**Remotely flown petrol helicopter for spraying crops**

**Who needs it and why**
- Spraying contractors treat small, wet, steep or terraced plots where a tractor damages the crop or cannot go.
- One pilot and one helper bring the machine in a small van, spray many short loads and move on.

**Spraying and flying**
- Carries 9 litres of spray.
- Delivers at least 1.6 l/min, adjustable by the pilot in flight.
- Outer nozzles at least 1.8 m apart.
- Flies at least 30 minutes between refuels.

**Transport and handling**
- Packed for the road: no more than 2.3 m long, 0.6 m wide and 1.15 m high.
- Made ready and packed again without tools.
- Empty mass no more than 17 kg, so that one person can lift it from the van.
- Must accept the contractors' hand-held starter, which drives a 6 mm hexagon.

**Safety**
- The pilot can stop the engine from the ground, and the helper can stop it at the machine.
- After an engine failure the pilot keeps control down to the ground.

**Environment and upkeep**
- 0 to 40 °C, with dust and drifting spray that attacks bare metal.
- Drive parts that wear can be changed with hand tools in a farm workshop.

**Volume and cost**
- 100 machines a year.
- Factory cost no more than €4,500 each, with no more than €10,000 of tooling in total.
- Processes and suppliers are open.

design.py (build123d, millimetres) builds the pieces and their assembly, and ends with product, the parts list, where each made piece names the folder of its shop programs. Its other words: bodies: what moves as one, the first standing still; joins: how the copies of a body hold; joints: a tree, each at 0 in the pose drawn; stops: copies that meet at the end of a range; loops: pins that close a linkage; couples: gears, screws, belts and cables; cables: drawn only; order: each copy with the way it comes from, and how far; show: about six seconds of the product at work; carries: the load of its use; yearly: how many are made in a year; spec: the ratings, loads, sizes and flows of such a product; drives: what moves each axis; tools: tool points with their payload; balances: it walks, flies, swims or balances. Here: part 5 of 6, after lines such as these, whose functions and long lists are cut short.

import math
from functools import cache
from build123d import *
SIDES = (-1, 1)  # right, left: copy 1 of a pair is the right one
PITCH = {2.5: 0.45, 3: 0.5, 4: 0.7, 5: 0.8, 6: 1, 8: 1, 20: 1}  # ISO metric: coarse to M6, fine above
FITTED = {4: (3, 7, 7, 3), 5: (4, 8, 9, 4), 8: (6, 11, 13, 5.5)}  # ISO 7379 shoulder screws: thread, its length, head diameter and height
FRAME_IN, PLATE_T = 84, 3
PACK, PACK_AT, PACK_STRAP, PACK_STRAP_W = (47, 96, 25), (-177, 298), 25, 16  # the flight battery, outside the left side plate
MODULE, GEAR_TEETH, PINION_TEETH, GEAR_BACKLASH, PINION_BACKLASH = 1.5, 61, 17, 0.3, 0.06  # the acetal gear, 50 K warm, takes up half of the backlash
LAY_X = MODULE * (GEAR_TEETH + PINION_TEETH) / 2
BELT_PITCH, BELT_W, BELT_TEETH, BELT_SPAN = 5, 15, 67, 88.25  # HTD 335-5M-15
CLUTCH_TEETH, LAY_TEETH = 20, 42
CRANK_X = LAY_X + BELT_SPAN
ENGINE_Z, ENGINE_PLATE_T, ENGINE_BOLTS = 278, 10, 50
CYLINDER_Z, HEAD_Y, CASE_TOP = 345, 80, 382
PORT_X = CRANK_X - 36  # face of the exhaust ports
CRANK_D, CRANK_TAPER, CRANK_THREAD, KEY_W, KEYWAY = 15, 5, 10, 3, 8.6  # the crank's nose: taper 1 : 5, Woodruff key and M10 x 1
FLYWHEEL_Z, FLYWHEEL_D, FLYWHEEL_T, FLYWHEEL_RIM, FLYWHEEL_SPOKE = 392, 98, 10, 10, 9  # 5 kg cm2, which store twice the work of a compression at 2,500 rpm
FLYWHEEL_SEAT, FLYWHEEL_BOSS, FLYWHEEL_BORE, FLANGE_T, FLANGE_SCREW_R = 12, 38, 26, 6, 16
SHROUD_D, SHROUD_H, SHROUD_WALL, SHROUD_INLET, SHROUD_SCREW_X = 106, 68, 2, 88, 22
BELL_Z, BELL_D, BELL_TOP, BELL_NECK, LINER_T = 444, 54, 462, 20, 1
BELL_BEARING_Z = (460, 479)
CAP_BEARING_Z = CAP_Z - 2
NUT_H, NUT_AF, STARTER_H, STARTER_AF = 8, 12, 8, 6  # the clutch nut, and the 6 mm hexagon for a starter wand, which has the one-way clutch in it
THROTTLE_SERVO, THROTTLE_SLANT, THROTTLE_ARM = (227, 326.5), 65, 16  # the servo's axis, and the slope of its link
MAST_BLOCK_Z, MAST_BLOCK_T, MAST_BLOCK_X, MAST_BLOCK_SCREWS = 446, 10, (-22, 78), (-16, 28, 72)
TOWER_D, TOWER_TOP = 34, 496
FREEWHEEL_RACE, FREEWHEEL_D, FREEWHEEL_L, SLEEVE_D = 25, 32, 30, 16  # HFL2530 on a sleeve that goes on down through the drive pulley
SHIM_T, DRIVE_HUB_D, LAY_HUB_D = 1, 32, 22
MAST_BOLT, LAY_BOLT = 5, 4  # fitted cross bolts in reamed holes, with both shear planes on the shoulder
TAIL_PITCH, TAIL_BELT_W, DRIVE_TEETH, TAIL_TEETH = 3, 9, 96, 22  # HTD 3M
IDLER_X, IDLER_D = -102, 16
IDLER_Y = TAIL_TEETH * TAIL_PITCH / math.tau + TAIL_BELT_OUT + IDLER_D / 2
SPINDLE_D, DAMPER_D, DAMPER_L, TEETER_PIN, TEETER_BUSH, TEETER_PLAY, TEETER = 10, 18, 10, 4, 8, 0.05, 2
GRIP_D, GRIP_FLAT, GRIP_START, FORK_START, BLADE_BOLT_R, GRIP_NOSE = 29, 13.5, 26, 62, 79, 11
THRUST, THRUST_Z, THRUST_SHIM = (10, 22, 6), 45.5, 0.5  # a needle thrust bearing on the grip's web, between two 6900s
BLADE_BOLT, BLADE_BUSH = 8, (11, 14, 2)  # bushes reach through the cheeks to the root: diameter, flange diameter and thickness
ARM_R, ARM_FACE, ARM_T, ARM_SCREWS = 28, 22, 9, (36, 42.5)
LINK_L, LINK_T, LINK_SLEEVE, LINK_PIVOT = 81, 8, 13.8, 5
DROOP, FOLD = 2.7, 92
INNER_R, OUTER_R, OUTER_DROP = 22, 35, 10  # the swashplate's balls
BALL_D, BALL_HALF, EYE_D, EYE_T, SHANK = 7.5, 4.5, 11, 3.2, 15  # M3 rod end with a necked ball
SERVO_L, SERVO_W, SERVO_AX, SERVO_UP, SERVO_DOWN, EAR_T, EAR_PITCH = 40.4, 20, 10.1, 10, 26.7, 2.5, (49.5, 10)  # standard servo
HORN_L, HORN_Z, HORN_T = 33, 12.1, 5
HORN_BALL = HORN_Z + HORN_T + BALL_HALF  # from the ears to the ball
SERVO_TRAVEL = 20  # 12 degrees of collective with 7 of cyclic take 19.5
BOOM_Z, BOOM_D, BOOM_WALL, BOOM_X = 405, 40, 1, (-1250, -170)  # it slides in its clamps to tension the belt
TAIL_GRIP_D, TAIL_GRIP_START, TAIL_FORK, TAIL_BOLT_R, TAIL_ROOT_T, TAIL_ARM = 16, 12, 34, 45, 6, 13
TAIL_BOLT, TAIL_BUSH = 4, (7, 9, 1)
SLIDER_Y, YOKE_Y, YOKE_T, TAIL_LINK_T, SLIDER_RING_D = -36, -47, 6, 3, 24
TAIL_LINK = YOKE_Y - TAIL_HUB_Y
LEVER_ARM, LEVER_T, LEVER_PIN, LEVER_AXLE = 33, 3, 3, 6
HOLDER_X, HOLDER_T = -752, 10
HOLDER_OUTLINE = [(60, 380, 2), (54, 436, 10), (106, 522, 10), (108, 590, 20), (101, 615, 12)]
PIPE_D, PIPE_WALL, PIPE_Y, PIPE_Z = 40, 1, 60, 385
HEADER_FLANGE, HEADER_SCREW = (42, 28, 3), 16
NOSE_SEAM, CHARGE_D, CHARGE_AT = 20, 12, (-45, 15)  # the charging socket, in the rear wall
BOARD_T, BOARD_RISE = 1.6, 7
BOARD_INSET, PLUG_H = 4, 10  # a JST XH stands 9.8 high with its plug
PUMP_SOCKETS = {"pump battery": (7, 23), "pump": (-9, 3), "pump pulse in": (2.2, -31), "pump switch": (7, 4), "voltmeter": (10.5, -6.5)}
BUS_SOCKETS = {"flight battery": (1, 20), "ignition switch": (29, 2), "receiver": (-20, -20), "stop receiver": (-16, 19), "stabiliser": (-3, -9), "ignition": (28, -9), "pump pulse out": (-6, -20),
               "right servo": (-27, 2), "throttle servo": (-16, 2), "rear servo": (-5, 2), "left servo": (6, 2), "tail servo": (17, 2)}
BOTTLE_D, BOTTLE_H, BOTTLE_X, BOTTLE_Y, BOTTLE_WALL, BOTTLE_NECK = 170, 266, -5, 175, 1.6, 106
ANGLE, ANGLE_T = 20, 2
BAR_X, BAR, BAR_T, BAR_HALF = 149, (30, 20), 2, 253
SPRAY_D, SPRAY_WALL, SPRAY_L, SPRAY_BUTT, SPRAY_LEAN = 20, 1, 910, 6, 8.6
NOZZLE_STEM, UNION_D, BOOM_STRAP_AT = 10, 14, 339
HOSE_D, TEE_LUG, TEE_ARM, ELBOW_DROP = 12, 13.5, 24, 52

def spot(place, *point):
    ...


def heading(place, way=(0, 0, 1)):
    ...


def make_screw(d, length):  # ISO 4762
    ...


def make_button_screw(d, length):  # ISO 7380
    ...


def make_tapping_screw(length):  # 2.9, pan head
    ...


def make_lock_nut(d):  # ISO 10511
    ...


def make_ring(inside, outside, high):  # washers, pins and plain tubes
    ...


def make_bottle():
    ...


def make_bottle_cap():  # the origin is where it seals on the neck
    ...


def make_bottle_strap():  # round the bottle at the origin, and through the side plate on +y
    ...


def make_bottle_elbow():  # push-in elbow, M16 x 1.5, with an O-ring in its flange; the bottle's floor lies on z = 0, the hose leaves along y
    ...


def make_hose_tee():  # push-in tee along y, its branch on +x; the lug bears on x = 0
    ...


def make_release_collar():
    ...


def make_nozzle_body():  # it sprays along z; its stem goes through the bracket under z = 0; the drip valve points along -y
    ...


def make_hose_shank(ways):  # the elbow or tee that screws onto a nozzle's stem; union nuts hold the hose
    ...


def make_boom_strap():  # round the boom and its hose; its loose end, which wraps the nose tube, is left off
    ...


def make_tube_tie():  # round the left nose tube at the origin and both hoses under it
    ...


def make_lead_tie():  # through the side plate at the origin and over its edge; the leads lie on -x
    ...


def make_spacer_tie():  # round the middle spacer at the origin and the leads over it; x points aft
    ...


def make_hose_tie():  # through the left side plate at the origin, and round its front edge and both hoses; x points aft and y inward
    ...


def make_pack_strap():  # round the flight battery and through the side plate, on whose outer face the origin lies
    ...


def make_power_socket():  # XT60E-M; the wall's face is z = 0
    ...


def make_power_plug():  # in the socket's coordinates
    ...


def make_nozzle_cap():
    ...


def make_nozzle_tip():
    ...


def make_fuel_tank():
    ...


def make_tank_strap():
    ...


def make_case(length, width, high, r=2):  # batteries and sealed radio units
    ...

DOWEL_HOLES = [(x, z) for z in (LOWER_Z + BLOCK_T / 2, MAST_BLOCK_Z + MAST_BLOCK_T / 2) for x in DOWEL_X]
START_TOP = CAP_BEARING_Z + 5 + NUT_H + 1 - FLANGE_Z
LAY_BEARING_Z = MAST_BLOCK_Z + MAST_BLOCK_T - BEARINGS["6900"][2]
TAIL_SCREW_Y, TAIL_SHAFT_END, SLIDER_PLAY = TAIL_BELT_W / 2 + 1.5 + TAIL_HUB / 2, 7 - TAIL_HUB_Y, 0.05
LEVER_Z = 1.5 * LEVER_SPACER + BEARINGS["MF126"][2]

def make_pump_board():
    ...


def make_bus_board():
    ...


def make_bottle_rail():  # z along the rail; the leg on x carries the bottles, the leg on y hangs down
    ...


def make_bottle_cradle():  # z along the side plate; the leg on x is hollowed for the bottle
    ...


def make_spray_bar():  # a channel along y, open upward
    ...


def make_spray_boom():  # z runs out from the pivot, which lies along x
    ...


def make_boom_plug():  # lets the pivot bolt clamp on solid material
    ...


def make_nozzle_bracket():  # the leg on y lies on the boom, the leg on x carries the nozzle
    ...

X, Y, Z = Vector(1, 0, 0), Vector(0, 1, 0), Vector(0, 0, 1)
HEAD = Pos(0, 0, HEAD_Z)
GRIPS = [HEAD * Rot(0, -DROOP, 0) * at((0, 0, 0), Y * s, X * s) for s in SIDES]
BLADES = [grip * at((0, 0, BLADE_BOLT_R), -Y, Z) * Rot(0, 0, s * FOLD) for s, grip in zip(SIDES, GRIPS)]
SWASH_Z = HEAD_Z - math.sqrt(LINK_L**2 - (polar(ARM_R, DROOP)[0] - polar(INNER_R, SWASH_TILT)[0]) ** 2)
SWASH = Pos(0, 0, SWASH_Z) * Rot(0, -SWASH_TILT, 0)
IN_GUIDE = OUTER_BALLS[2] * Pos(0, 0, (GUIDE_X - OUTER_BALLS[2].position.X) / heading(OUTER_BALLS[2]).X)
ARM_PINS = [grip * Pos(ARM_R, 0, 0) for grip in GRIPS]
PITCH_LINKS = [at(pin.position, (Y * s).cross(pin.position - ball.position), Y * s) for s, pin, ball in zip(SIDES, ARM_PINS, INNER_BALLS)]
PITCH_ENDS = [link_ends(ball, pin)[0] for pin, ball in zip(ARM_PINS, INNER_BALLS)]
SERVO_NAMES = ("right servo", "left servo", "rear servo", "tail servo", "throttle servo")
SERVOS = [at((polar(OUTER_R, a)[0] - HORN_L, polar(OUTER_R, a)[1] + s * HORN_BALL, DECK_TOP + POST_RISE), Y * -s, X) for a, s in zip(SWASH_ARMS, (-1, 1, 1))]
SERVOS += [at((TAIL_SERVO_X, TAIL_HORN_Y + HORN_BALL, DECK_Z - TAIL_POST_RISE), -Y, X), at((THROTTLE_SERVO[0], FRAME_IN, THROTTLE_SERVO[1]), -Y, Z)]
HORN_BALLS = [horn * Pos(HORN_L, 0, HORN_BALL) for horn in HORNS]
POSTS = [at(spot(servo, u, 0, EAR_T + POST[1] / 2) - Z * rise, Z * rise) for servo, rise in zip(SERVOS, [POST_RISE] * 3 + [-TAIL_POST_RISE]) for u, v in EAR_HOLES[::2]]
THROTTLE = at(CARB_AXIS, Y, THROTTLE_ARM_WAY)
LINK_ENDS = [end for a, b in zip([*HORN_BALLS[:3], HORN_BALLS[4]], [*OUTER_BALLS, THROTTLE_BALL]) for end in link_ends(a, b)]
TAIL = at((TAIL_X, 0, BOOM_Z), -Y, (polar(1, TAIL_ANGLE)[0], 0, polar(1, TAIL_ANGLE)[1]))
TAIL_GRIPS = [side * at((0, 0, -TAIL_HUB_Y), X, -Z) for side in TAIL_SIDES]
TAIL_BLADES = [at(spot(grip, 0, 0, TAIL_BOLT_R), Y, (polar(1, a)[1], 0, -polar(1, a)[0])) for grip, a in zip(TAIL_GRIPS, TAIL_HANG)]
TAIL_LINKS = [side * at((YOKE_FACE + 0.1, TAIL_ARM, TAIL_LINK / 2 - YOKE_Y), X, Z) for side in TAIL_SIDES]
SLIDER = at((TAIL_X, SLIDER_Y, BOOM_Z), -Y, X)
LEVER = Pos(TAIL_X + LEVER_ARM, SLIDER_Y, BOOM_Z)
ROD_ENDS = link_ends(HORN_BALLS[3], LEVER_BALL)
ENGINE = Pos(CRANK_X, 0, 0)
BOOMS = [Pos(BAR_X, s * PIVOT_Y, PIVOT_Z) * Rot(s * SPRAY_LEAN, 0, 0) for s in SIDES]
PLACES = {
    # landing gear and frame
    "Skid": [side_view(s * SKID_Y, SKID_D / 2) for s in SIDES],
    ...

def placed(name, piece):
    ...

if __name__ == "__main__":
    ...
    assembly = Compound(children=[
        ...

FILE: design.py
        *placed("Flight battery", make_case(*PACK)),  # Flight battery
        *placed("Pack strap", make_pack_strap()),  # Pack strap
        *placed("Power socket", make_power_socket()),  # Power socket
        *placed("Power plug", make_power_plug()),  # Power plug
        *placed("Socket bolt", make_button_screw(3, 10)),  # Socket bolt
        *placed("Socket nut", make_lock_nut(3)),  # Socket nut
        *placed("Lead tie", make_lead_tie()),  # Lead tie
        *placed("Spacer tie", make_spacer_tie()),  # Spacer tie
        *placed("Receiver", make_case(22, 30, 10)),  # Receiver
        *placed("Stop receiver", make_case(28, 12, 16)),  # Stop receiver
        *placed("Stabiliser", make_case(38, 28, 17)),  # Stabiliser
        *placed("Pump board", make_pump_board()),  # Pump board
        *placed("Bus board", make_bus_board()),  # Bus board
        *placed("Board screw", make_tapping_screw(9.5)),  # Board screw
        *placed("Bottle rail", make_bottle_rail()),  # Bottle rail
        *placed("Rail bolt", make_button_screw(4, 10)),  # Rail bolt
        *placed("Bottle cradle", make_bottle_cradle()),  # Bottle cradle
        *placed("Cradle bolt", make_button_screw(3, 12)),  # Cradle bolt
        *placed("Cradle nut", make_lock_nut(3)),  # Cradle nut
        *placed("Bottle", make_bottle()),  # Bottle
        *placed("Bottle cap", make_bottle_cap()),  # Bottle cap
        *placed("Bottle strap", make_bottle_strap()),  # Bottle strap
        *placed("Bottle elbow", make_bottle_elbow()),  # Bottle elbow
        *placed("Elbow collar", make_release_collar()),  # Elbow collar
        *placed("Fuel tank", make_fuel_tank()),  # Fuel tank
        *placed("Tank strap", make_tank_strap()),  # Tank strap
        *placed("Hose tee", make_hose_tee()),  # Hose tee
        *placed("Tee collar", make_release_collar()),  # Tee collar
        *placed("Tee bolt", make_button_screw(3, 12)),  # Tee bolt
        *placed("Tee nut", make_lock_nut(3)),  # Tee nut
        *placed("Tube tie", make_tube_tie()),  # Tube tie
        *placed("Hose tie", make_hose_tie()),  # Hose tie
        *placed("Spray bar", make_spray_bar()),  # Spray bar
        *placed("Bar bolt", make_button_screw(4, 25)),  # Bar bolt
        *placed("Bar nut", make_lock_nut(4)),  # Bar nut
        *placed("Spray boom", make_spray_boom()),  # Spray boom
        *placed("Boom plug", make_boom_plug()),  # Boom plug
        *placed("Plug screw", make_tapping_screw(9.5)),  # Plug screw
        *placed("Pivot washer", make_ring(4.2, 11, (BAR[0] - SPRAY_D) / 2 - BAR_T)),  # Pivot washer
        *placed("Pivot bolt", make_screw(4, 40)),  # Pivot bolt
        *placed("Pivot nut", make_lock_nut(4)),  # Pivot nut
        *placed("Boom strap", make_boom_strap()),  # Boom strap
        *placed("Nozzle bracket", make_nozzle_bracket()),  # Nozzle bracket
        *placed("Bracket bolt", make_button_screw(3, 30)),  # Bracket bolt
        *placed("Bracket nut", make_lock_nut(3)),  # Bracket nut
        *placed("Nozzle body", make_nozzle_body()),  # Nozzle body
        *placed("Nozzle cap", make_nozzle_cap()),  # Nozzle cap
        *placed("Nozzle tip", make_nozzle_tip()),  # Nozzle tip
        *placed("Nozzle tee", make_hose_shank(SIDES)),  # Nozzle tee
        *placed("Nozzle elbow", make_hose_shank((-1,))),  # Nozzle elbow
    ])


# ---------------------------------------------------------------- the product

FASTENERS = {
    "ISO7380 M3x10": ["Block screw", "Deck screw", "Post screw", "Throttle servo bolt", "Yoke screw", "Socket bolt"],
    "ISO7380 M3x8": ["Deck block screw", "Ear screw", "Lever screw", "Shroud screw", "Yoke block screw"],
    "ISO7380 M3x6": ["Horn screw"],
    "ISO7380 M3x12": ["Cap screw", "Guide screw", "Cradle bolt", "Pump bolt", "Tee bolt"],
    "ISO7380 M3x14": ["Link screw", "Rod guide screw"],
    "ISO7380 M3x20": ["Strut bolt"],
    "ISO7380 M3x25": ["Lever bolt"],
    "ISO7380 M3x30": ["Tray bolt", "Bracket bolt"],
    "ISO7380 M4x8": ["Tail grip screw"],
    "ISO7380 M4x12": ["Frame screw", "Stand-off screw", "Upper plate screw", "Bridge screw", "Coil bolt", "Gear screw"],
    "ISO7380 M4x10": ["Shroud plate screw", "Rail bolt"],
    "ISO7380 M4x14": ["Clutch screw"],
    "ISO7380 M4x25": ["Bar bolt"],
    "ISO7380 M5x10": ["Lay screw"],
    "ISO7380 M5x35": ["Idler screw"],
    "ISO7380 M6x10": ["Mast screw"],
    "ISO7380 M6x12": ["Spindle screw"],
    "ISO4762 M5x20": ["Engine bolt"],
    "ISO4762 M3x8": ["Arm screw"],
    "ISO4762 M3x12": ["Flange screw"],
    "ISO4762 M3x25": ["Pinch screw"],
    "ISO4762 M3x35": ["Fan screw"],
    "ISO4762 M3x60": ["Clamp bolt", "Case bolt"],
    "ISO4762 M3x65": ["Hanger bolt"],
    "ISO4762 M3x45": ["Guide bolt"],
    "ISO4762 M4x10": ["Header screw"],
    "ISO4762 M4x25": ["Arch bolt"],
    "ISO4762 M4x35": ["Nose clamp bolt", "Link bolt"],
    "ISO4762 M4x40": ["Pivot bolt"],
    "ISO10511 M3": ["Throttle servo nut", "Clamp nut", "Hanger nut", "Strut nut", "Tail blade nut", "Tray nut", "Pump nut", "Cradle nut", "Tee nut", "Bracket nut", "Case nut", "Lever nut", "Lay nut", "Socket nut"],
    "ISO10511 M4": ["Hub nut", "Drive nut", "Coil nut", "Nose clamp nut", "Bar nut", "Pivot nut"],
    "ISO7040 M6": ["Blade nut"],
    "ISO7089 M3": ["Cap washer"],
    "ISO7089 M4": ["Tail grip washer"],
    "ISO2338 4x10": ["Block dowel"],
    "TAPPING 2.9x9.5": ["Board screw", "Box screw", "Lid screw", "Plug screw"],
    "ISO4026 M4x4": ["Collar screw", "Tail set screw"],
}
BEARING_OF = {"Clutch bearing": "688", "Mast bearing": "6901", "Lay bearing": "6900", "Grip bearing": "6900", "Swash bearing": "6805", "Tail bearing": "F686", "Tail grip bearing": "MR126", "Slider bearing": "688",
              "Lever bearing": "MF126"}
MINIATURE = {"MR126": ("shielded ball bearing MR126ZZ, 6 x 12 x 4", 0.6, 1.1), "MF126": ("flanged ball bearing MF126ZZ, 6 x 12 x 4", 0.6, 1.3),
             "F686": ("flanged ball bearing F686ZZ, 6 x 13 x 5", 0.8, 2.2)}
RED, BLACK, BRIGHT, STEEL = "#c8231a anodised aluminium", "#1c1c1e anodised aluminium", "aluminium", "steel"
SILVER, SKID_COAT, PIPE_PAINT = "#b4b8bc anodised aluminium", "#c9ccd0 paint", "#3a3b3d paint"  # clear anodising, powder coat, heat-proof paint

MADE = {  # (material, finish): pieces
    ("aluminium 6061-T4", PIPE_PAINT): ["Pipe outlet"],
    ("aluminium 6063-T6", SILVER): ["Spray bar", "Spray boom", "Nozzle bracket", "Bottle rail", "Bottle cradle"],
    ("aluminium 5052-H32", BRIGHT): ["Heat shield"],
    ("aluminium 5052-H32", SILVER): ["Shroud plate"],
    ("aluminium 6061-T6", SKID_COAT): ["Skid", "Arch"],
    ("aluminium 6061-T6", PIPE_PAINT): ["Pipe cone", "Pipe barrel", "Pipe cap"],
    ("aluminium 6061-T6", SILVER): ["Corner block", "Arch saddle", "Saddle cap", "Yoke block", "Bearing cap", "Mast spacer", "Servo post", "Tail servo post", "Deck block"],
    ("aluminium 6061-T6", RED): ["Frame spacer", "Stand-off", "Engine plate", "Clutch bell", "Mast block", "Lower block", "Pitch arm", "Pitch link", "Free link", "Swash inner ring", "Strut end", "Tail rod end", "Tail link"],
    ("aluminium 6061-T6", BLACK): ["Side plate", "Upper plate", "Bridge", "Rotor hub", "Grip", "Swash outer ring", "Swash guide", "Tail boom", "Boom clamp", "Boom collar", "Strut", "Tail rod", "Tail case", "Lever bracket",
                                   "Tail grip", "Pitch yoke", "Slider ring", "Upper lever", "Lower lever", "Nose tube"],
    ("phenolic laminate", "black plastic"): ["Deck", "Nose tray", "Nose yoke", "Fin"],
    ("alloy steel 42CrMo4", "blackened steel"): ["Start shaft", "Layshaft", "Clutch", "Tail hub", "Spindle", "Gear hub"],
    ("steel C45", "blackened steel"): ["Flywheel"],
    ("case-hardening steel 16MnCr5", STEEL): ["Freewheel race"],
    ("hardened shaft steel", "chrome"): ["Mast", "Tail shaft", "Lever axle"],
    ("stainless steel 303", "stainless steel"): ["Clutch nut", "Mast collar", "Bell spacer", "Cap spacer", "Tail spacer", "Lever spacer", "Link spacer", "Blade bush", "Tail bush"],
    ("stainless steel 304", "stainless steel"): ["Guide sleeve"],
    ("stainless steel 304", "#6b6158 stainless steel"): ["Header", "Header flange"],
    ("phosphor bronze", "bronze"): ["Slider", "Teeter bush", "Guide roller"],
    ("acetal (POM)", "white plastic"): ["Main gear", "Nose clamp"],
    ("acetal (POM)", "black plastic"): ["Boom plug", "Rod guide"],
    ("PA12", "black plastic"): ["Fan shroud", "Fan", "Nose box", "Nose lid", "Rear box", "Rear lid"],
    ("foam", "#e06a5c plastic"): ["Blade holder"],
    ("FR4", "green plastic"): ["Pump board", "Bus board"],
}


def thread(male, d, start, way, length, pitch=None):
    return {"male": male, "d": d, "pitch": pitch or PITCH[d], "from": list(start), "to": list(Vector(start) + Vector(way) * length)}


def bought(name, finish, material, grams, *threads, **more):
    return {"bought": name, "finish": finish, "material": material, "grams": grams, **({"threads": list(threads)} if threads else {}), **more}


def pulley(teeth, pitch, width, grams, hole, *threads):
    return bought(f"timing pulley HTD {pitch}M, {teeth} teeth, {width} mm belt, bore {hole}, anodised", SILVER, "aluminium", grams, *threads)


def fitted_bolt(d, length, grams):
    size, long = FITTED[d][:2]
    return bought(f"shoulder screw ISO 7379 {d} x {length}, M{size}, class 12.9", "blackened steel", "steel", grams, thread(True, size, (0, 0, -length), -Z, long))


def shim(inside, outside, thick, grams):
    return bought(f"shim ring DIN 988 {inside} x {outside} x {thick}", STEEL, "spring steel", grams)


TWIN = "two-stroke petrol motor, opposed twin cylinders, 70 cc, 4.6 kW, with carburettor"
SERVO = "hobby servo standard 65 g, digital, 7.4 V, 3.2 N m"
ROD_END = "female rod end M3 with necked ball"
NOZZLE = "flat-fan spray nozzle 110-015 with drip valve and bayonet cap"
ELBOW, TEE = "push-in elbow M16 x 1.5 for 12 mm hose", "push-in tee for 12 mm hose"
IDLER = "belt idler 16 x 11 on needle rollers"
SPHERICAL = "plastic spherical bearing EGLM-12, 12 E10 x 22 x 10, tilting 25 degrees"
LINK_SPHERICAL = "spherical plain bearing GE4C, 4 x 12 x 5"
CHARGE_SOCKET = "panel socket GX12 with nut, 4 pins, 5 A"
CASE_H, PORT, LEVEL = CASE_TOP - ENGINE_Z, PORT_X - CRANK_X, CYLINDER_Z - ENGINE_Z

pieces = {name: {"folder": name.lower().replace(" ", "_").replace("-", "_"), "material": material, "finish": finish} for (material, finish), names in MADE.items() for name in names}
pieces["Start shaft"]["threads"] = [thread(True, 8, (0, 0, START_TOP), -Z, NUT_H + 2.5)]
pieces["Clutch nut"]["threads"] = [thread(False, 8, (0, 0, 0), Z, NUT_H)]
pieces["Clutch bell"]["threads"] = [thread(True, BELL_NECK, (0, 0, BELL_BEARING_Z[1] + 5 - BELL_Z), -Z, BELT_W + 2)]
pieces |= {name: {"bought": standard} for standard, names in FASTENERS.items() for name in names}
pieces |= {f"{name} {ring}": bought(MINIATURE[size][0], STEEL, "bearing steel 100Cr6", MINIATURE[size][k]) if size in MINIATURE else {"bought": f"BEARING {size}"}
           for name, size in BEARING_OF.items() for k, ring in enumerate(("inner", "outer"), 1)}
pieces |= {
    "Engine": bought(TWIN, "dark grey paint", "aluminium", 1900, *[thread(False, 5, (u * ENGINE_BOLTS / 2, v * ENGINE_BOLTS / 2, 0), Z, 11) for u in SIDES for v in SIDES],
                     *[thread(False, 4, (s * SHROUD_SCREW_X, 0, CASE_H), -Z, 9) for s in SIDES], *[thread(False, 4, (PORT, s * PIPE_Y + v * HEADER_SCREW, LEVEL), X, 10) for s in SIDES for v in SIDES]),
    "Crankshaft": bought(TWIN, STEEL, "steel", 160, thread(True, CRANK_THREAD, (0, 0, FLYWHEEL_Z + FLYWHEEL_SEAT - 1 - ENGINE_Z), Z, 11, 1)),
    "Crank nut": bought("lock nut M10 x 1, 14 across flats", STEEL, "steel", 6, thread(False, CRANK_THREAD, (0, 0, 0), Z, 8, 1)),

    "Throttle lever": bought(TWIN, STEEL, "steel", 12, thread(False, 3, (THROTTLE_ARM, 0, FRAME_IN - HORN_BALL - BALL_HALF), -Z, 5)),
    "Plug cap": bought("spark plug cap, 90 degrees", "#e0521c rubber", "silicone", 10),
    "Ignition coil": bought("CDI ignition coil", "#4a4d48 plastic", "PBT-GF30", 55),
    "Ignition unit": bought("CDI ignition unit for two cylinders, with tacho output, 7.4 V 1 A", "black plastic", "ABS", 90),
    "Header lagging": bought("basalt-fibre exhaust wrap", "#6b6158 fabric", "basalt fibre", 30, flexible=True),  # its ends are wired down, which is left off
    "Coupler clamp": bought("stainless spring band clamp 27 mm", "stainless steel", "stainless steel 301", 6),
    "Pipe coupler": bought("exhaust joint sleeve 22 x 27 x 26, graphite on stainless mesh, to 550 C", "dark grey paint", "graphite", 10),
    "Right pipe hanger": bought("silicone-sleeved exhaust hanger 40 mm, right", "#e6dcc0 rubber", "silicone", 20),
    "Left pipe hanger": bought("silicone-sleeved exhaust hanger 40 mm, left", "#e6dcc0 rubber", "silicone", 20),
    "Clutch liner": bought("clutch lining 46 x 10", "brown plastic", "bakelite", 2),
    "Clutch pulley": pulley(CLUTCH_TEETH, BELT_PITCH, BELT_W, 20, "M20 x 1", thread(False, BELL_NECK, (0, 0, BELT_W / 2 + 1.5), -Z, BELT_W)),
    "Lay pulley": pulley(LAY_TEETH, BELT_PITCH, BELT_W, 80, "10 H7, pin hole 4 H7"),
    "Drive pulley": pulley(DRIVE_TEETH, TAIL_PITCH, TAIL_BELT_W, 105, "16 H7, pin hole 5 H7"),
    "Tail pulley": pulley(TAIL_TEETH, TAIL_PITCH, TAIL_BELT_W, 12, "6 H7", thread(False, 4, (0, -7, -TAIL_SCREW_Y), Y, 4)),
    "Main belt": bought("timing belt HTD 335-5M-15, high-power grade", "black rubber", "rubber CR", 20),
    "Tail belt": bought("timing belt HTD 2781-3M-9, high-power grade", "black rubber", "rubber CR", 60),
    "Idler sleeve": bought(IDLER, STEEL, "steel", 8),
    "Idler roller": bought(IDLER, STEEL, "steel", 10),
    "Freewheel": bought("roller clutch and bearing HFL2530, 25 x 32 x 30, 66 N m", STEEL, "bearing steel 100Cr6", 44),
    "Drive bolt": fitted_bolt(MAST_BOLT, 30, 7),
    "Hub bolt": fitted_bolt(MAST_BOLT, 25, 6.3),
    "Lay bolt": fitted_bolt(LAY_BOLT, 20, 3.2),
    "Blade bolt": fitted_bolt(BLADE_BOLT, 30, 19),
    "Tail blade bolt": fitted_bolt(TAIL_BOLT, 16, 2.8),
    "Damper": bought("rotor head damper 10 x 18 x 10, nitrile rubber, 90 Shore A", "black rubber", "rubber NBR", 2.2),
    "Gear shim": shim(FREEWHEEL_RACE, 35, SHIM_T, 3.7),
    "Damper shim": shim(SPINDLE_D, 16, SHIM_T, 1),
    "Thrust shim": shim(SPINDLE_D, 16, THRUST_SHIM, 0.5),
    "Tail thrust shim": bought("shim washer 6 x 9 x 0.5", STEEL, "spring steel", 0.1),
    "Ball spacer": bought("aluminium spacer 3.2 x 6 x 8, anodised", SILVER, "aluminium", 0.4),
    "Mast washer": bought("thick washer 6.4 x 15.5 x 1.6", STEEL, "steel", 2),
    "Spindle washer": bought("thick washer 6.4 x 15.5 x 1.6", STEEL, "steel", 2),
    "Lay washer": bought("thick washer 5.3 x 13.5 x 1.2", STEEL, "steel", 1),
    "Pivot washer": bought("nylon spacer 4.2 x 11 x 3", "white plastic", "PA6", 0.3),
    "Teeter pin": bought("hardened dowel pin 4 m6 x 28, steel, ISO 8734", STEEL, "hardened steel, 60 HRC", 2.8),  # it drives the rotor, together with the dampers
    "Ring pin": {"bought": "ISO2338 3x20"},
    "Link stud": {"bought": "ROD M3x20"},
    "Pitch link stud": {"bought": "ROD M3x14"},
    "Link pivot": bought("shoulder screw 5 x 14, M4", STEEL, "steel", 3.5, thread(True, 4, (0, 0, 0), -Z, 6)),
    "Tail link pivot": bought("shoulder screw 4 x 3.2, M3", STEEL, "steel", 1, thread(True, 3, (0, 0, 0), -Z, 4.5)),
    **{f"Grip thrust {part}": bought("needle thrust bearing AX 4 10 22 with plate CP 2 10 22, static rating over 10 kN", STEEL, "bearing steel 100Cr6", 6) for part in ("washer", "race")},
    **{f"Tail thrust {part}": bought("thrust ball bearing F6-12M, static rating 2.2 kN", STEEL, "bearing steel 100Cr6", 1.1) for part in ("washer", "race")},
    **{f"Link bearing {part}": bought(LINK_SPHERICAL, STEEL, "bearing steel 100Cr6", 1.5) for part in ("ball", "race")},
    "Main blade": bought("carbon main rotor blade 920 mm, root 14 with a steel bush of 8", "#23272a plastic", "carbon fibre", 310),
    "Tail blade": bought("carbon tail rotor blade 148 mm, root 6 with a bush of 4", "black plastic", "carbon fibre", 13),
    "Swash ball": bought(SPHERICAL, "#d9cf9a plastic", "PA6", 1.4),
    "Swash race": bought(SPHERICAL, "black plastic", "PA6-GF30", 1.4),
    "Rod end": bought(ROD_END, "black plastic", "PA6-GF30", 0.6, thread(False, 3, (SHANK - 1.5, 0, 0), -X, 6)),
    "Link ball": bought(ROD_END, "chrome", "stainless steel 420", 1.3),
    "Servo": bought(SERVO, "#3a1512 plastic", "PA6-GF30", 63),
    "Servo output": bought(SERVO, STEEL, "steel", 2, thread(False, 3, (0, 0, SERVO_UP + 5.4), -Z, 6)),
    "Servo horn": bought("servo horn 33 mm, 25 teeth", RED, "aluminium", 4, thread(False, 3, (HORN_L, 0, HORN_Z), Z, HORN_T)),
    "Stabiliser": bought("flybarless stabiliser with three gyros and engine governor, 7.4 V 0.1 A", "#c8231a plastic", "ABS", 25),
    "Receiver": bought("2.4 GHz receiver with serial output and telemetry of its supply voltage, 7.4 V 0.05 A", "black plastic", "ABS", 10),
    "Stop receiver": bought("2.4 GHz micro receiver 28 x 16 x 12, 7.4 V 0.05 A, with one-button hand-held transmitter", "black plastic", "ABS", 6),  # the helper carries the transmitter
    "Nose seal": bought("self-adhesive EPDM foam gasket, cut to the nose box's rim", "black rubber", "rubber EPDM", 0.7),
    "Rear seal": bought("self-adhesive EPDM foam gasket, cut to the rear box's rim", "black rubber", "rubber EPDM", 0.6),
    "Charge cap": bought("push-on rubber cap for a GX12 socket", "black rubber", "rubber EPDM", 0.7),
    "Flight battery": bought("hard-case lithium battery 7.4 V 5000 mAh, 30 A, with protection and thermistor", "black plastic", "ABS", 220),
    "Pack strap": bought("hook-and-loop strap 16 mm", "black fabric", "fabric", 3, flexible=True),
    "Power socket": bought("panel socket XT60E-M, 30 A", "#e8c21a plastic", "PA6", 7),
    "Power plug": bought("plug XT60H-F, 30 A", "#e8c21a plastic", "PA6", 4),
    "Charge socket": bought(CHARGE_SOCKET, "chrome", "zinc alloy", 5, thread(True, CHARGE_D, (0, 0, 0), -Z, 9, 1)),
    "Charge nut": bought(CHARGE_SOCKET, "chrome", "zinc alloy", 1.5, thread(False, CHARGE_D, (0, 0, 0), Z, 2.5, 1)),
    "Pump battery": bought("lithium polymer battery 11.1 V 2200 mAh with protection and thermistor", "#2d4f9e plastic", "PVC", 190),
    "Voltmeter": bought("two-wire LED voltmeter 3 to 30 V", "#1a1416 plastic", "ABS", 12),
    "Pump switch": bought("sealed round rocker switch 20 mm, 10 A", "black plastic", "PA6", 5),
    "Ignition switch": bought("sealed round rocker switch 20 mm, 10 A", "black plastic", "PA6", 5),
    "Nose grommet": bought("rubber grommet for a 12 mm hole, 12 x 8, 2 mm panel", "black rubber", "rubber EPDM", 0.7),
    "Rear grommet": bought("oval rubber grommet for a 42 x 10 slot, 2 mm panel", "black rubber", "rubber EPDM", 2),
    "Pump": bought("diaphragm pump 12 V 25 W, 3.5 l/min open, 4.8 bar shut, with union nuts", "black plastic", "PP", 260),
    "Fuel tank": bought("petrol tank 1.4 l with clunk and stopper", "#e8e6da plastic", "HDPE", 110),
    "Tank strap": bought("hook-and-loop strap 16 mm", "black fabric", "fabric", 8, flexible=True),
    "Bottle": bought("wide-neck bottle 5 l with M16 outlet", "white plastic", "HDPE", 238, thread(True, BOTTLE_NECK, (0, 0, BOTTLE_H), -Z, 20, 6), thread(False, 16, (0, 0, 0), Z, 7, 1.5)),
    "Bottle cap": bought("vented screw cap 106 mm", "white plastic", "PP", 55, thread(False, BOTTLE_NECK, (0, 0, 0), -Z, 20, 6)),
    "Bottle strap": bought("webbing strap 17 mm with buckle", "black fabric", "fabric", 14, flexible=True),
    "Boom strap": bought("hook-and-loop strap 22 mm", "black fabric", "fabric", 4, flexible=True),
    "Tube tie": bought("cable tie 4 mm", "black plastic", "PA6", 0.6, flexible=True),
    **{name: bought("cable tie 2.5 mm", "black plastic", "PA6", 0.3, flexible=True) for name in ("Lead tie", "Spacer tie", "Hose tie")},
    "Bottle elbow": bought(ELBOW, "black plastic", "acetal (POM)", 22, thread(True, 16, (0, 0, 0), Z, 6, 1.5)),
    "Elbow collar": bought(ELBOW, "#2f62d8 plastic", "acetal (POM)", 1),
    "Hose tee": bought(TEE, "black plastic", "acetal (POM)", 20),
    "Tee collar": bought(TEE, "#2f62d8 plastic", "acetal (POM)", 1),
    "Nozzle body": bought(NOZZLE, "black plastic", "PA6-GF30", 22, thread(True, NOZZLE_STEM, (0, 0, 0), -Z, 9, 1)),
    "Nozzle cap": bought(NOZZLE, "#17a862 plastic", "acetal (POM)", 6),
    "Nozzle tip": bought(NOZZLE, "#f2cf1d plastic", "acetal (POM)", 1),
    "Nozzle tee": bought("hose tee M10 x 1 with union nuts for 12 x 9 hose", "black plastic", "PA6-GF30", 7, thread(False, NOZZLE_STEM, (0, 0, -ANGLE_T), -Z, 8, 1)),
    "Nozzle elbow": bought("hose elbow M10 x 1 with union nut for 12 x 9 hose", "black plastic", "PA6-GF30", 5, thread(False, NOZZLE_STEM, (0, 0, -ANGLE_T), -Z, 8, 1)),
}

UNITS = {name: [f"{name} inner", f"{name} outer"] for name in BEARING_OF} | {f"{name} thrust": [f"{name} thrust washer", f"{name} thrust race"] for name in ("Grip", "Tail")}
UNITS |= {"Engine": ["Engine", "Crankshaft", "Throttle lever"], "Servo": ["Servo", "Servo output"], "Rod end": ["Rod end", "Link ball"], "Idler sleeve": ["Idler sleeve", "Idler roller"],
          "Swash race": ["Swash race", "Swash ball"], "Link bearing": ["Link bearing race", "Link bearing ball"], "Nozzle body": ["Nozzle body", "Nozzle cap", "Nozzle tip"], "Bottle elbow": ["Bottle elbow", "Elbow collar"]}
COUNT = {name: len(places) for name, places in PLACES.items()} | {part: len(PLACES[unit]) for unit, parts in UNITS.items() for part in parts}


def every(*names):
    return [f"{name}-{k + 1}" for name in names for k in range(COUNT[name])]


def share(part, of, *names):
    """The copies that fall to one of several like sub-assemblies, counted from 0."""
    return [f"{name}-{k + 1}" for name in names for k in range(part * COUNT[name] // of, (part + 1) * COUNT[name] // of)]


def pairs(first, second, how):
    first, second = every(first), every(second)
    count = max(len(first), len(second))
    return [[first[k * len(first) // count], second[k * len(second) // count], how] for k in range(count)]


HANDS = ("right", "left")
LINKS = ("right link", "left link", "rear link", "throttle link")
LINK_SERVO = (0, 1, 2, 4)

bodies = {
    "frame": [],
    "crank": every("Crankshaft", "Flywheel", "Crank nut", "Start shaft", "Flange screw", "Fan", "Fan screw", "Clutch", "Clutch screw", "Clutch bearing inner", "Bell spacer", "Cap spacer", "Clutch nut"),
    "bell": every("Clutch bell", "Clutch liner", "Clutch pulley") + ["Clutch bearing outer-1", "Clutch bearing outer-2"],
    "layshaft": every("Layshaft", "Lay bearing inner", "Lay washer", "Lay screw", "Lay pulley", "Lay bolt", "Lay nut"),
    "mast": every("Mast", "Mast bearing inner", "Mast washer", "Mast screw", "Mast spacer", "Mast collar", "Collar screw", "Drive pulley", "Drive bolt", "Drive nut", "Freewheel race", "Rotor hub", "Hub bolt", "Hub nut",
                  "Freewheel", "Gear shim", "Gear hub", "Main gear", "Gear screw",
                  "Pinch screw", "Damper", "Teeter bush"),
    "spindle": every("Spindle", "Teeter pin", "Damper shim", "Grip bearing inner", "Grip thrust race", "Thrust shim", "Spindle washer", "Spindle screw"),
    "swash ball": ["Swash ball-1"],
    "inner swash": every("Swash race", "Swash inner ring", "Swash bearing inner") + ["Link ball-9", "Link ball-10", "Link screw-8", "Link screw-9"],
    "outer swash": every("Swash outer ring", "Swash bearing outer", "Guide sleeve", "Guide bolt") + ["Link ball-2", "Link ball-4", "Link ball-6", "Link screw-6", "Link screw-7"],
    "guide roller": ["Guide roller-1"],
    "throttle": ["Throttle lever-1", "Link ball-8", "Link screw-10"],
    "tail rod": every("Tail rod", "Tail rod end") + ["Rod end-11", "Rod end-12"],
    "tail lever": every("Lever axle", "Upper lever", "Lower lever", "Lever screw", "Lever bearing inner", "Lever spacer", "Ball spacer", "Lever bolt", "Lever nut") + ["Link ball-12"],
    "tail shaft": every("Tail shaft", "Tail bearing inner", "Tail pulley", "Tail spacer", "Tail set screw", "Tail hub", "Tail grip bearing inner", "Tail thrust race", "Tail thrust shim", "Tail grip washer", "Tail grip screw"),
    "slider": every("Slider", "Pitch yoke", "Slider bearing inner") + ["Tail link pivot-1", "Tail link pivot-3"],
    "slider ring": every("Slider ring", "Slider bearing outer", "Ring pin"),
    "holder": ["Blade holder-1"],
    **{f"{name} horn": share(k, 5, "Servo output", "Servo horn", "Horn screw") + [f"Link ball-{ball}", f"Link screw-{k + 1}"] for k, (name, ball) in enumerate(zip(SERVO_NAMES, (1, 3, 5, 11, 7)))},
    **{name: [f"Rod end-{2 * k + 1}", f"Rod end-{2 * k + 2}", f"Link stud-{k + 1}"] for k, name in enumerate(LINKS)},
}
for k, hand in enumerate(HANDS):
    bodies |= {
        f"{hand} grip": share(k, 2, "Grip", "Grip bearing outer", "Grip thrust washer", "Pitch arm", "Arm screw", "Blade bush", "Blade bolt", "Blade nut")
        + (every("Link bearing ball", "Link spacer", "Link bolt") if k else every("Link pivot")),
        f"{hand} blade": share(k, 2, "Main blade"),
        f"{hand} pitch link": (every("Free link", "Link bearing race") if k else every("Pitch link")) + share(k, 2, "Pitch link stud") + [f"Rod end-{9 + k}"],
        f"tail grip {k + 1}": share(k, 2, "Tail grip", "Tail grip bearing outer", "Tail thrust washer", "Tail bush", "Tail blade bolt", "Tail blade nut") + [f"Tail link pivot-{2 * k + 2}"],
        f"tail blade {k + 1}": share(k, 2, "Tail blade"),
        f"tail link {k + 1}": share(k, 2, "Tail link"),
        f"{hand} idler": share(k, 2, "Idler roller"),
        f"{hand} boom": share(k, 2, "Spray boom", "Boom plug", "Plug screw", "Boom strap", "Nozzle bracket", "Bracket bolt", "Bracket nut", "Nozzle body", "Nozzle cap", "Nozzle tip", "Nozzle tee", "Nozzle elbow"),
    }

JOINED = [
    ("weld", [("Pipe cone", "Pipe barrel"), ("Pipe barrel", "Pipe cap"), ("Pipe cap", "Pipe outlet"), ("Header", "Header flange")]),
    ("press", [("Plug cap", "Engine"), ("Freewheel", "Gear hub"), ("Damper", "Rotor hub"), ("Teeter pin", "Spindle"), ("Ring pin", "Slider ring"), ("Link bearing race", "Free link"),
               ("Tail bearing outer", "Tail case"), ("Lever bearing outer", "Lever bracket"), ("Power plug", "Power socket"), ("Charge cap", "Charge socket")]),
    ("press", [("Servo horn", "Servo output")]),  # a 25-tooth spline under the horn's screw
    ("clamp", [("Nose clamp", "Nose tube"), ("Coupler clamp", "Pipe coupler"), ("Rotor hub", "Mast")]),
    ("press", [("Pipe coupler", "Header"), ("Pipe coupler", "Pipe cone")]),  # pushed on, and squeezed onto each pipe by a spring band
    ("snap", [("Voltmeter", "Nose lid"), ("Pump switch", "Nose box"), ("Ignition switch", "Rear box"), ("Nose grommet", "Nose box"), ("Rear grommet", "Rear box")]),
    ("tie", [("Bottle strap", "Bottle"), ("Bottle strap", "Side plate"), ("Tank strap", "Fuel tank"), ("Boom strap", "Spray boom"), ("Pack strap", "Flight battery")]),
    ("glue", [("Clutch liner", "Clutch bell"), ("Strut end", "Strut"), ("Tail rod end", "Tail rod"), ("Nose tube", "Nose yoke")]),  # epoxy
    ("glue", [("Teeter bush", "Rotor hub"), ("Swash race", "Swash inner ring"), ("Swash bearing inner", "Swash inner ring"), ("Swash bearing outer", "Swash outer ring"),
              ("Pitch yoke", "Slider"), ("Slider bearing outer", "Slider ring")]),  # retaining compound
    ("glue", [("Clutch pulley", "Clutch bell"), ("Clutch nut", "Start shaft"), ("Clutch screw", "Start shaft"), ("Fan screw", "Flywheel"), ("Flange screw", "Flywheel"), ("Pinch screw", "Rotor hub"),
              ("Lay screw", "Layshaft"), ("Gear screw", "Gear hub"), ("Mast screw", "Mast"), ("Collar screw", "Mast collar"), ("Spindle screw", "Spindle"), ("Arm screw", "Grip"),
              ("Tail grip screw", "Tail hub"), ("Engine bolt", "Engine")]),  # thread locker, of the 230 C grade on the engine; every other screw in tapped metal has it too, and is not listed
    ("glue", [("Receiver", "Rear box"), ("Stop receiver", "Rear box"), ("Stabiliser", "Deck")]),  # double-sided foam tape
    ("glue", [("Nose seal", "Nose lid"), ("Rear seal", "Rear lid")]),  # self-adhesive
    ("glue", [("Pump battery", "Nose box")]),  # a hook-and-loop pad
]
joins = [[skid, arch, "weld"] for skid in every("Skid") for arch in every("Arch")]
joins += [join for how, names in JOINED for first, second in names for join in pairs(first, second, how)]
joins += [["Ignition unit-1", "Side plate-1", "glue"], ["Link pivot-1", "Pitch arm-1", "glue"], ["Link bolt-1", "Pitch arm-2", "glue"]]
joins += [[tie, on, "tie"] for ties, ons in ((every("Tube tie"), ["Nose tube-2"]), (every("Tank strap"), every("Bottle rail")), (every("Pack strap", "Hose tie"), ["Side plate-2"]),
                                             (every("Lead tie"), ["Side plate-1"]), (every("Spacer tie"), ["Frame spacer-2"])) for tie in ties for on in ons]
joins += [[f"Block dowel-{k + 1}", "Lower block-1" if z < MAST_BLOCK_Z else "Mast block-1", "press"] for k, (x, z) in enumerate(2 * DOWEL_HOLES)]
joins += [[f"{grip} bearing outer-{2 * n - 1}", f"{grip}-{n}", "press"] for grip in ("Grip", "Tail grip") for n in (1, 2)]
joins += [[f"{bearing} outer-{k}", f"{housing}-1", how] for bearing, k, housing, how in (
    ("Clutch bearing", 1, "Clutch bell", "glue"), ("Clutch bearing", 2, "Clutch bell", "glue"), ("Clutch bearing", 3, "Bearing cap", "press"), ("Mast bearing", 1, "Lower block", "press"),
    ("Mast bearing", 2, "Mast block", "press"), ("Lay bearing", 1, "Lower block", "press"), ("Lay bearing", 2, "Mast block", "press"))]


def joint(name, kind, on, moves, place, way=(0, 0, 1), **more):
    return {"name": name, "type": kind, "on": on, "moves": moves, "at": list(place.position), "axis": list(heading(place, way)), **more}


def loop(first, second, place, way=(0, 0, 1), **more):
    return {"between": [first, second], "at": list(place.position), "axis": list(heading(place, way)), **more}


BOOM_FOLD = 90 + SPRAY_LEAN
TAIL_FOLDS = [heading(blade, X).get_signed_angle(heading(grip), -Y) for blade, grip in zip(TAIL_BLADES, TAIL_GRIPS)]
SPREAD = {"right blade fold": FOLD, "left blade fold": FOLD, "tail blade fold 1": abs(TAIL_FOLDS[0]), "tail blade fold 2": abs(TAIL_FOLDS[1]), "right boom fold": BOOM_FOLD, "left boom fold": BOOM_FOLD}
READY = SPREAD | {"main rotor": 0, "teeter": 0} | {name: 0 for name in SERVO_NAMES}
BLADE_SWING, TAIL_SWING = ((-15.5, 196), (-12, 199.5)), ((-33, 197.5), (-35.5, 195))  # until a root meets its fork
HOLDER_OFF, HOLDER_SWING = 175, (400, HOLDER_OUTLINE[-1][1] / 2)
TRAVEL = (SERVO_TRAVEL, SERVO_TRAVEL, SERVO_TRAVEL, 22, 17)


def ready_for(name):
    """Blades and booms spread, and the other drives at rest."""
    return {other: value for other, value in READY.items() if other != name}


joints = [
    joint("blade holder", "turn-slide", "frame", "holder", Pos(HOLDER_X, *HOLDER_SWING), -X, range={"slide": [0, HOLDER_OFF], "turn": [0, 180]}, loose=True),
    joint("main rotor", "hinge", "frame", "mast", Pos(0, 0, TOWER_TOP - 3), -Z, after=ready_for("main rotor")),
    joint("layshaft", "hinge", "frame", "layshaft", Pos(LAY_X, 0, LAY_BEARING_Z + 3)),
    joint("crank", "hinge", "frame", "crank", ENGINE * Pos(0, 0, CAP_BEARING_Z + 2.5)),
    joint("clutch bell", "hinge", "crank", "bell", ENGINE * Pos(0, 0, BELL_BEARING_Z[0] + 2.5)),
    joint("teeter", "hinge", "mast", "spindle", HEAD, X, range=[-TEETER, TEETER], holds_by=["Damper-1", "Spindle-1"], after=ready_for("teeter")),
    joint("right pitch link", "hinge", "right grip", "right pitch link", ARM_PINS[0] * Pos(0, 0, ARM_FACE - LINK_SLEEVE / 2), range=[-35, 35]),
    joint("left pitch link", "ball", "left grip", "left pitch link", PITCH_LINKS[1], -Y, range=[-30, 30]),
    joint("swash lift", "slide", "mast", "swash ball", Pos(0, 0, SWASH_Z), range=[-11, 11]),
    joint("swash", "ball", "swash ball", "inner swash", SWASH, range={"tilt": [-22, 22], "lean": [-22, 22], "turn": [-5, 5]}),
    joint("swash bearing", "hinge", "inner swash", "outer swash", SWASH * Pos(0, 0, -OUTER_DROP)),
    joint("guide roller", "slide", "outer swash", "guide roller", IN_GUIDE, range=[-3, 6]),
    joint("throttle", "hinge", "frame", "throttle", THROTTLE * Pos(0, 0, 30), range=[-40, 40]),
    joint("tail rotor", "hinge", "frame", "tail shaft", TAIL),
    joint("tail slider", "slide", "tail shaft", "slider", SLIDER, range=[-6, 6]),
    joint("slider bearing", "hinge", "slider", "slider ring", SLIDER),
    joint("tail lever", "hinge", "frame", "tail lever", LEVER, range=[-10, 10]),
    joint("tail rod", "ball", "tail servo horn", "tail rod", ROD_ENDS[0], X, range=[-30, 30]),
    *[joint(name, "hinge", "frame", f"{name} horn", servo * Pos(0, 0, SERVO_UP), range=[-travel, travel], after=ready_for(name)) for name, servo, travel in zip(SERVO_NAMES, SERVOS, TRAVEL)],
    *[joint(name, "ball", f"{SERVO_NAMES[k]} horn", name, end, X, range=[-30, 30]) for name, k, end in zip(LINKS, LINK_SERVO, LINK_ENDS[::2])],
]
loops = [
    *[loop(name, body, end, type="ball") for name, body, end in zip(LINKS, ("outer swash",) * 3 + ("throttle",), LINK_ENDS[1::2])],
    loop("frame", "guide roller", IN_GUIDE, type="slot", along=list(Z)),
    loop("tail rod", "tail lever", ROD_ENDS[1], type="ball"),
    loop("tail lever", "slider ring", LEVER * Pos(-LEVER_ARM, 0, LEVER_Z + LEVER_T / 2), type="slot", along=list(X)),
]
stops = []
for k, (s, hand) in enumerate(zip(SIDES, HANDS)):
    n = k + 1
    joints += [
        joint(f"{hand} blade pitch", "hinge", "spindle", f"{hand} grip", GRIPS[k] * Pos(0, 0, GRIP_START + 3), range=[-30, 30]),
        joint(f"{hand} blade fold", "hinge", f"{hand} grip", f"{hand} blade", BLADES[k], Z * -s, range=list(BLADE_SWING[k]), holds_by=[f"Blade bush-{2 * n}", f"Main blade-{n}"],
              after={"right boom fold": BOOM_FOLD, "left boom fold": BOOM_FOLD, f"{HANDS[1 - k]} blade fold": FOLD}),
        joint(f"tail pitch {n}", "hinge", "tail shaft", f"tail grip {n}", TAIL_GRIPS[k] * Pos(0, 0, TAIL_GRIP_START + 2), range=[-30, 30]),
        joint(f"tail blade fold {n}", "hinge", f"tail grip {n}", f"tail blade {n}", TAIL_BLADES[k], Z * s, range=list(TAIL_SWING[k]), holds_by=[f"Tail bush-{2 * n}", f"Tail blade-{n}"]),
        joint(f"tail link {n}", "hinge", "slider", f"tail link {n}", TAIL_LINKS[k] * Pos(-TAIL_LINK / 2, 0, TAIL_LINK_T / 2), range=[-10, 10]),
        joint(f"{hand} idler", "hinge", "frame", f"{hand} idler", Pos(IDLER_X, s * IDLER_Y, BOOM_Z)),
        joint(f"{hand} boom fold", "hinge", "frame", f"{hand} boom", BOOMS[k], X * -s, range=[0, BOOM_FOLD], holds_by=[f"Pivot washer-{2 * n}", f"Spray boom-{n}"]),
    ]
    loops += [loop(f"{hand} pitch link", "inner swash", PITCH_ENDS[k], type="ball"), loop(f"tail link {n}", f"tail grip {n}", TAIL_LINKS[k] * Pos(TAIL_LINK / 2, 0, TAIL_LINK_T / 2))]
    stops += [{"joint": f"{hand} boom fold", "at": BOOM_FOLD, "between": [f"Spray boom-{n}", f"Bar bolt-{n}"]}, {"joint": f"{hand} boom fold", "at": 0, "between": [f"Boom strap-{n}", f"Nose tube-{n}"]}]

couples = [
    {"follows": "layshaft", "drive": "main rotor", "ratio": GEAR_TEETH / PINION_TEETH, "between": ["Layshaft-1", "Main gear-1"]},
    {"follows": "crank", "drive": "layshaft", "between": ["Clutch pulley-1", "Lay pulley-1"], "belt": "Main belt-1"},
    {"follows": "tail rotor", "drive": "main rotor", "ratio": DRIVE_TEETH / TAIL_TEETH, "between": ["Tail pulley-1", "Drive pulley-1"], "belt": "Tail belt-1"},
]


def put(name, *numbers, way=Z, travel=40):
    """Steps that bring copies in, each from that way in its own coordinates."""
    ways = {}
    for k in numbers or range(1, COUNT[name] + 1):
        ways.setdefault(tuple(round(v, 5) for v in heading(PLACES[name][k - 1], way)), []).extend(f"{part}-{k}" for part in UNITS.get(name, [name]))
    return [{"put": copies, "from": list(way), "travel": travel} for way, copies in ways.items()]


def bring(name, *numbers, way=Z, travel=40):
    """A step that brings copies in from that way in the machine's coordinates."""
    return [{"put": [f"{part}-{k}" for k in numbers or range(1, COUNT[name] + 1) for part in UNITS.get(name, [name])], "from": list(way), "travel": travel}]


def wind(name, how="wound"):
    return [{"put": every(name), "in_place": how}]


def group(name, way, travel, *steps):
    return [{"group": name, "steps": sum(steps, [])}, {"put": ["@" + name], "from": list(way), "travel": travel}]


def part_of(k, of, name):
    return range(k * COUNT[name] // of + 1, (k + 1) * COUNT[name] // of + 1)


def put_share(k, of, *names, **how):
    return [step for name in names for step in put(name, *part_of(k, of, name), **how)]


def side_plate(k):
    n, out = k + 1, Y * SIDES[k]
    return group(f"{HANDS[k]} side", out, 80, bring("Side plate", n), bring("Arch saddle", 2 * k + 1, 2 * k + 2, way=out), bring("Corner block", 2 * k + 1, 2 * k + 2, way=-out),
                 put("Block screw", *part_of(k, 4, "Block screw"), *part_of(k + 2, 4, "Block screw")),
                 put_share(k, 2, "Ignition coil", "Coil bolt", "Coil nut"), bring("Bottle cradle", n, way=out), put("Heat shield", n), put_share(k, 2, "Cradle bolt", "Cradle nut"),
                 put_share(k, 2, "Nose clamp", way=X), put_share(k, 2, "Nose clamp bolt", "Nose clamp nut"),
                 throttle_servo() if k else put("Ignition unit"))


def link(k):
    return group(LINKS[k], heading(HORN_BALLS[LINK_SERVO[k]]), 15, put("Link stud", k + 1), put("Rod end", 2 * k + 1, 2 * k + 2, way=-X, travel=15))


def throttle_servo():
    return put("Servo", 5) + put("Throttle servo bolt") + put("Throttle servo nut") + put_share(4, 5, "Servo horn", "Horn screw") + link(3) + put("Link screw", 5)


def servo(k):
    posts = ("Servo post", 2 * k + 1, 2 * k + 2) if k < 3 else ("Tail servo post",)
    return group(SERVO_NAMES[k], heading(POSTS[2 * k]), 50, put("Servo", k + 1), bring(*posts, way=heading(SERVOS[k])), put_share(k, 4, "Ear screw"),
                 put_share(k, 5, "Servo horn", "Horn screw"), link(k) if k < 3 else bring("Rod end", 11, way=-Y), put("Link screw", k + 1)) + put_share(k, 4, "Post screw")


def grip(k):
    return group(f"{HANDS[k]} grip", heading(GRIPS[k]), 60, put("Grip", k + 1), put("Grip bearing", 2 * k + 1, way=-Z), put("Pitch arm", k + 1, way=X), put_share(k, 2, "Arm screw")) + [
        *put_share(k, 2, "Grip thrust", "Thrust shim", travel=60), *put("Grip bearing", 2 * k + 2, travel=60)]


def pitch_link(k):
    return group(f"{HANDS[k]} pitch link", Y * -SIDES[k], 25, put("Free link") + put("Link bearing") + put("Link spacer") if k else put("Pitch link"), put("Pitch link stud", k + 1, way=-Z), put("Rod end", 9 + k, way=-X))


def tail_grip(k):
    return group(f"tail grip {k + 1}", heading(TAIL_GRIPS[k]), 25, put("Tail grip", k + 1), put("Tail grip bearing", 2 * k + 1, way=-Z)) + [
        *put_share(k, 2, "Tail thrust", "Tail thrust shim"), *put("Tail grip bearing", 2 * k + 2)]


def block_fixings(upper):
    """The dowels, and then the screws, of the lower block or the mast block."""
    return [step for name in ("Block dowel", "Upper plate screw") for step in put(name, *[k + 1 for k, place in enumerate(PLACES[name]) if (place.position.Z > MAST_BLOCK_Z) == upper])]


def strut(k):
    return group(f"{HANDS[k]} strut", Y * SIDES[k], 40, put("Strut", k + 1), put_share(k, 2, "Strut end", way=-Z), put("Rod end", 13 + 2 * k, 14 + 2 * k, way=-X))


def exhaust(k):
    return group(f"{HANDS[k]} exhaust", -X, 18, put("Pipe barrel", k + 1), put("Pipe cone", k + 1, way=-Z), put_share(k, 2, "Pipe cap", "Pipe outlet"),
                 bring(f"{HANDS[k].title()} pipe hanger", way=X, travel=350))


def boom(k):
    return group(f"{HANDS[k]} boom", Y * SIDES[k], 60, put("Spray boom", k + 1), put("Boom plug", k + 1, way=-Z, travel=100), put("Plug screw", k + 1), bring("Nozzle bracket", 2 * k + 1, 2 * k + 2, way=X),
                 put_share(k, 2, "Bracket bolt", "Bracket nut", "Nozzle body"), put_share(k, 2, "Nozzle tee", "Nozzle elbow", way=-Z))


def tee(k):
    return [{"put": share(k, 2, "Hose tee", "Tee collar"), "from": list(X), "travel": 20}] + put_share(k, 2, "Tee bolt", "Tee nut", travel=12)


engine = group(
    "engine", Y, 120, put("Engine plate"), put("Engine"), put("Engine bolt"), put("Plug cap"),
    *[group(f"{hand} header", -X, 40, put("Header", k + 1), put("Header flange", k + 1, way=-Z)) for k, hand in enumerate(HANDS)], put("Header screw"), wind("Header lagging"),
    put("Shroud plate"), put("Shroud plate screw"), put("Flywheel"), put("Crank nut"), put("Fan"), put("Fan screw"), put("Start shaft"), put("Flange screw"), put("Fan shroud", travel=140), put("Shroud screw", travel=80),
    put("Clutch", travel=70), put("Clutch screw"),
    group("bell", Z, 70, put("Clutch bell"), put("Clutch liner", way=-Z), put("Clutch pulley"), put("Clutch bearing", 1), put("Bell spacer"), put("Clutch bearing", 2)), put("Cap spacer"))
# The endless tail belt is dropped over the mast's free end, drawn through boom and case, and laid round the loose tail pulley; only then do the tail shaft and the mast block close its two loops
gearbox = group(
    "gearbox", -X, 450, put("Lower block"), put("Mast bearing", 1, way=-Z), put("Lay bearing", 1, way=-Z), put("Mast"), put("Mast washer"), put("Mast screw"), put("Idler sleeve"), put("Idler screw"),
    group("main gear", Z, 230, put("Gear hub"), put("Freewheel"), put("Main gear"), put("Gear screw"), put("Freewheel race", travel=70), put("Gear shim", way=-Z), put("Drive pulley", way=-Z)),
    put("Drive bolt"), put("Drive nut"), put("Mast spacer", travel=170), put("Layshaft", travel=120), put("Lay washer"), put("Lay screw"),
    *[group(f"{hand} upper plate", Y * s, 40, put("Upper plate", k + 1), put_share(k, 2, "Stand-off", "Stand-off screw")) for k, (s, hand) in enumerate(zip(SIDES, HANDS))], block_fixings(False),
    group("tail boom", -X, 120, put("Tail boom"), put("Boom clamp", way=X), put("Boom collar", way=X)), put("Clamp bolt"), put("Clamp nut"),
    group("tail case", -X, 70, put("Tail case"), put("Tail bearing", 1, way=-Z, travel=10), put("Tail bearing", 2, way=-Z, travel=10)), bring("Tail pulley", way=-X), wind("Tail belt", "threaded"),
    bring("Tail spacer", way=-X), put("Tail shaft", travel=110), put("Tail set screw", 1),
    group("mast block", Z, 170, put("Mast block"), put("Mast bearing", 2), put("Lay bearing", 2)), block_fixings(True), put("Mast collar", travel=120), put("Collar screw"),
    put("Lay pulley"), put("Lay bolt"), put("Lay nut"), put("Deck block"), put("Deck block screw"))
controls = group(
    "controls", Z, 130, put("Deck"), *map(servo, range(4)),
    group("swashplate", heading(SWASH), 30, put("Swash outer ring"), put("Swash bearing"), put("Swash inner ring"), put("Swash race")),
    put("Link screw", 6, 7), put("Swash guide", way=Y, travel=20), put("Guide screw"), put("Guide roller"), put("Guide sleeve"), put("Guide bolt", travel=50), put("Stabiliser"))
head = group(
    "head", Z, 50, put("Rotor hub"), put("Spindle", travel=90), put("Damper", travel=50), put("Damper shim"), put("Teeter bush"), put("Teeter pin"), grip(0), grip(1), put("Spindle washer"), put("Spindle screw"))
tail = [
    *group("lever bracket", -Y, 40, put("Lever bracket"), put("Lever bearing", 1, way=-Z), put("Lever spacer", 2), put("Lever bearing", 2, way=-Z)), *put("Case bolt", travel=70),
    *group("slider", -Y, 60, put("Slider ring"), put("Slider bearing"), put("Slider", way=-Z), put("Pitch yoke"), put("Ring pin")),
    *group("tail lever", Z, 60, put("Upper lever"), put("Lever axle", way=-Z), put("Lever screw", 2, 4), put("Lever spacer", 3, way=-Z)), *put("Lever spacer", 1, way=-Z), *put("Lower lever", way=-Z), *put("Lever screw", 1, 3),
    *bring("Fin", way=Y, travel=60), *put("Case nut"),
    *group("tail hub", -Y, 30, put("Tail hub"), tail_grip(0), tail_grip(1), put("Tail grip washer"), put("Tail grip screw")), *put("Tail set screw", 2), *put("Tail link", way=-Y), *put("Tail link pivot")]
nose = group(
    "nose tray", Z, 60, put("Nose tray"), put("Pump", way=-Z), put("Pump bolt"), put("Pump nut"), put("Yoke block", way=-Z), put("Yoke block screw"),
    group("nose box", Z, 30, put("Nose box"), put("Charge socket"), put("Charge nut", travel=12), put("Charge cap", travel=15), put("Pump board"), put_share(0, 2, "Board screw"), put("Nose grommet", travel=10), put("Pump battery"), put("Pump switch"),
          group("nose lid", Z, 30, put("Nose lid"), put("Nose seal", way=-Z), put("Voltmeter")), put_share(0, 2, "Lid screw")), put_share(0, 2, "Box screw"))

order = [
    *bring("Skid"), *bring("Arch", travel=130), *put("Spray bar"), *put("Bar bolt"), *put("Bar nut", travel=20), *tee(1),
    *group("airframe", Z, 60, side_plate(0), engine, gearbox, put("Frame spacer"), put_share(0, 2, "Frame screw"), wind("Main belt"), side_plate(1), put_share(1, 2, "Frame screw"), put("Link screw", 10, travel=14.5),
           put("Bridge"), put("Bridge screw"), group("bearing cap", Z, 40, put("Bearing cap"), put("Clutch bearing", 3)), put("Clutch nut"), put("Cap washer"), put("Cap screw")),
    *put("Saddle cap"), *put("Arch bolt"), *controls, *put("Deck screw"), *head, *put("Hub bolt"), *put("Hub nut", travel=10), *put("Pinch screw"),
    *pitch_link(0), *pitch_link(1), *put("Link pivot", travel=25), *put("Link bolt"), *put("Link screw", 8, 9, travel=16), *tail,
    *bring("Rod guide", way=Y), *put("Rod guide screw"), *put("Tail rod end", 1, travel=220), *put("Tail rod", travel=1150), *put("Tail rod end", 2, way=-Z),
    *put("Rod end", 12, way=-X), *bring("Ball spacer", way=Y), *put("Lever bolt"), *put("Lever nut"),
    *put("Pipe coupler"), *put("Coupler clamp"), *exhaust(0), *exhaust(1), *put("Hanger bolt", travel=70), *put("Hanger nut"), *strut(0), *strut(1), *put("Link screw", 11, 12), *put("Strut bolt"), *put("Strut nut", travel=20),
    *group("rear box", Z, 40, put("Rear box"), put("Rear grommet", way=-Z, travel=10), put("Power socket"), put("Socket bolt"), put("Socket nut", travel=10), put("Bus board"), put_share(1, 2, "Board screw"),
           put("Receiver"), put("Stop receiver"), put("Ignition switch"), group("rear lid", Z, 40, put("Rear lid"), put("Rear seal", way=-Z)), put_share(1, 2, "Lid screw")),
    *put_share(1, 2, "Box screw"), *put("Nose tube", travel=160), *nose, *put("Tray bolt"), *put("Tray nut"), *bring("Nose yoke", way=X), *put("Yoke screw"),
    *put("Fuel tank", way=-Z, travel=100), *bring("Bottle rail", way=-Z), *put("Rail bolt"), *wind("Tank strap"), *tee(0),
    *put("Bottle", travel=60), *put("Bottle elbow", way=-Z), *put("Bottle cap"), *wind("Bottle strap"),
    *boom(0), *boom(1), *bring("Pivot washer", travel=15), *put("Pivot bolt"), *put("Pivot nut", travel=10), *wind("Boom strap"),
    *[step for tie in ("Tube tie", "Hose tie", "Lead tie", "Spacer tie") for step in wind(tie, "tied")], *put("Flight battery"), *wind("Pack strap"), *put("Power plug"),
    *put("Main blade", way=X), *put("Blade bush"), *put("Blade bolt", travel=50), *put("Blade nut"), *put("Tail blade", way=X), *put("Tail bush", travel=10), *put("Tail blade bolt"), *put("Tail blade nut", travel=10),
    *bring("Blade holder", way=-X, travel=170),
]


def cable(d, finish, *points, first=None, last=None):
    """A cable or hose through points on the frame, or (body, point); first and last are its directions at the ends."""
    held = [(p[0], Vector(p[1])) if isinstance(tuple(p)[0], str) else ("frame", Vector(p)) for p in points]
    legs = [b[1] - a[1] for a, b in zip(held, held[1:])]
    ways = [first or legs[0], *(a + b for a, b in zip(legs, legs[1:])), last or legs[-1]]
    return {"d": d, "finish": finish, "through": [[body, list(point), list(way.normalized())] for (body, point), way in zip(held, ways)]}


def hose(*points, **ends):
    return cable(HOSE_D, "#d9d6b4 clear plastic", *points, **ends)

def plug(board, name, beside=0):
    """Where a lead leaves its plug on a board."""
    x, y = (PUMP_SOCKETS | BUS_SOCKETS)[name]
    return spot(PLACES[board][0], x + beside, y, BOARD_T + PLUG_H)
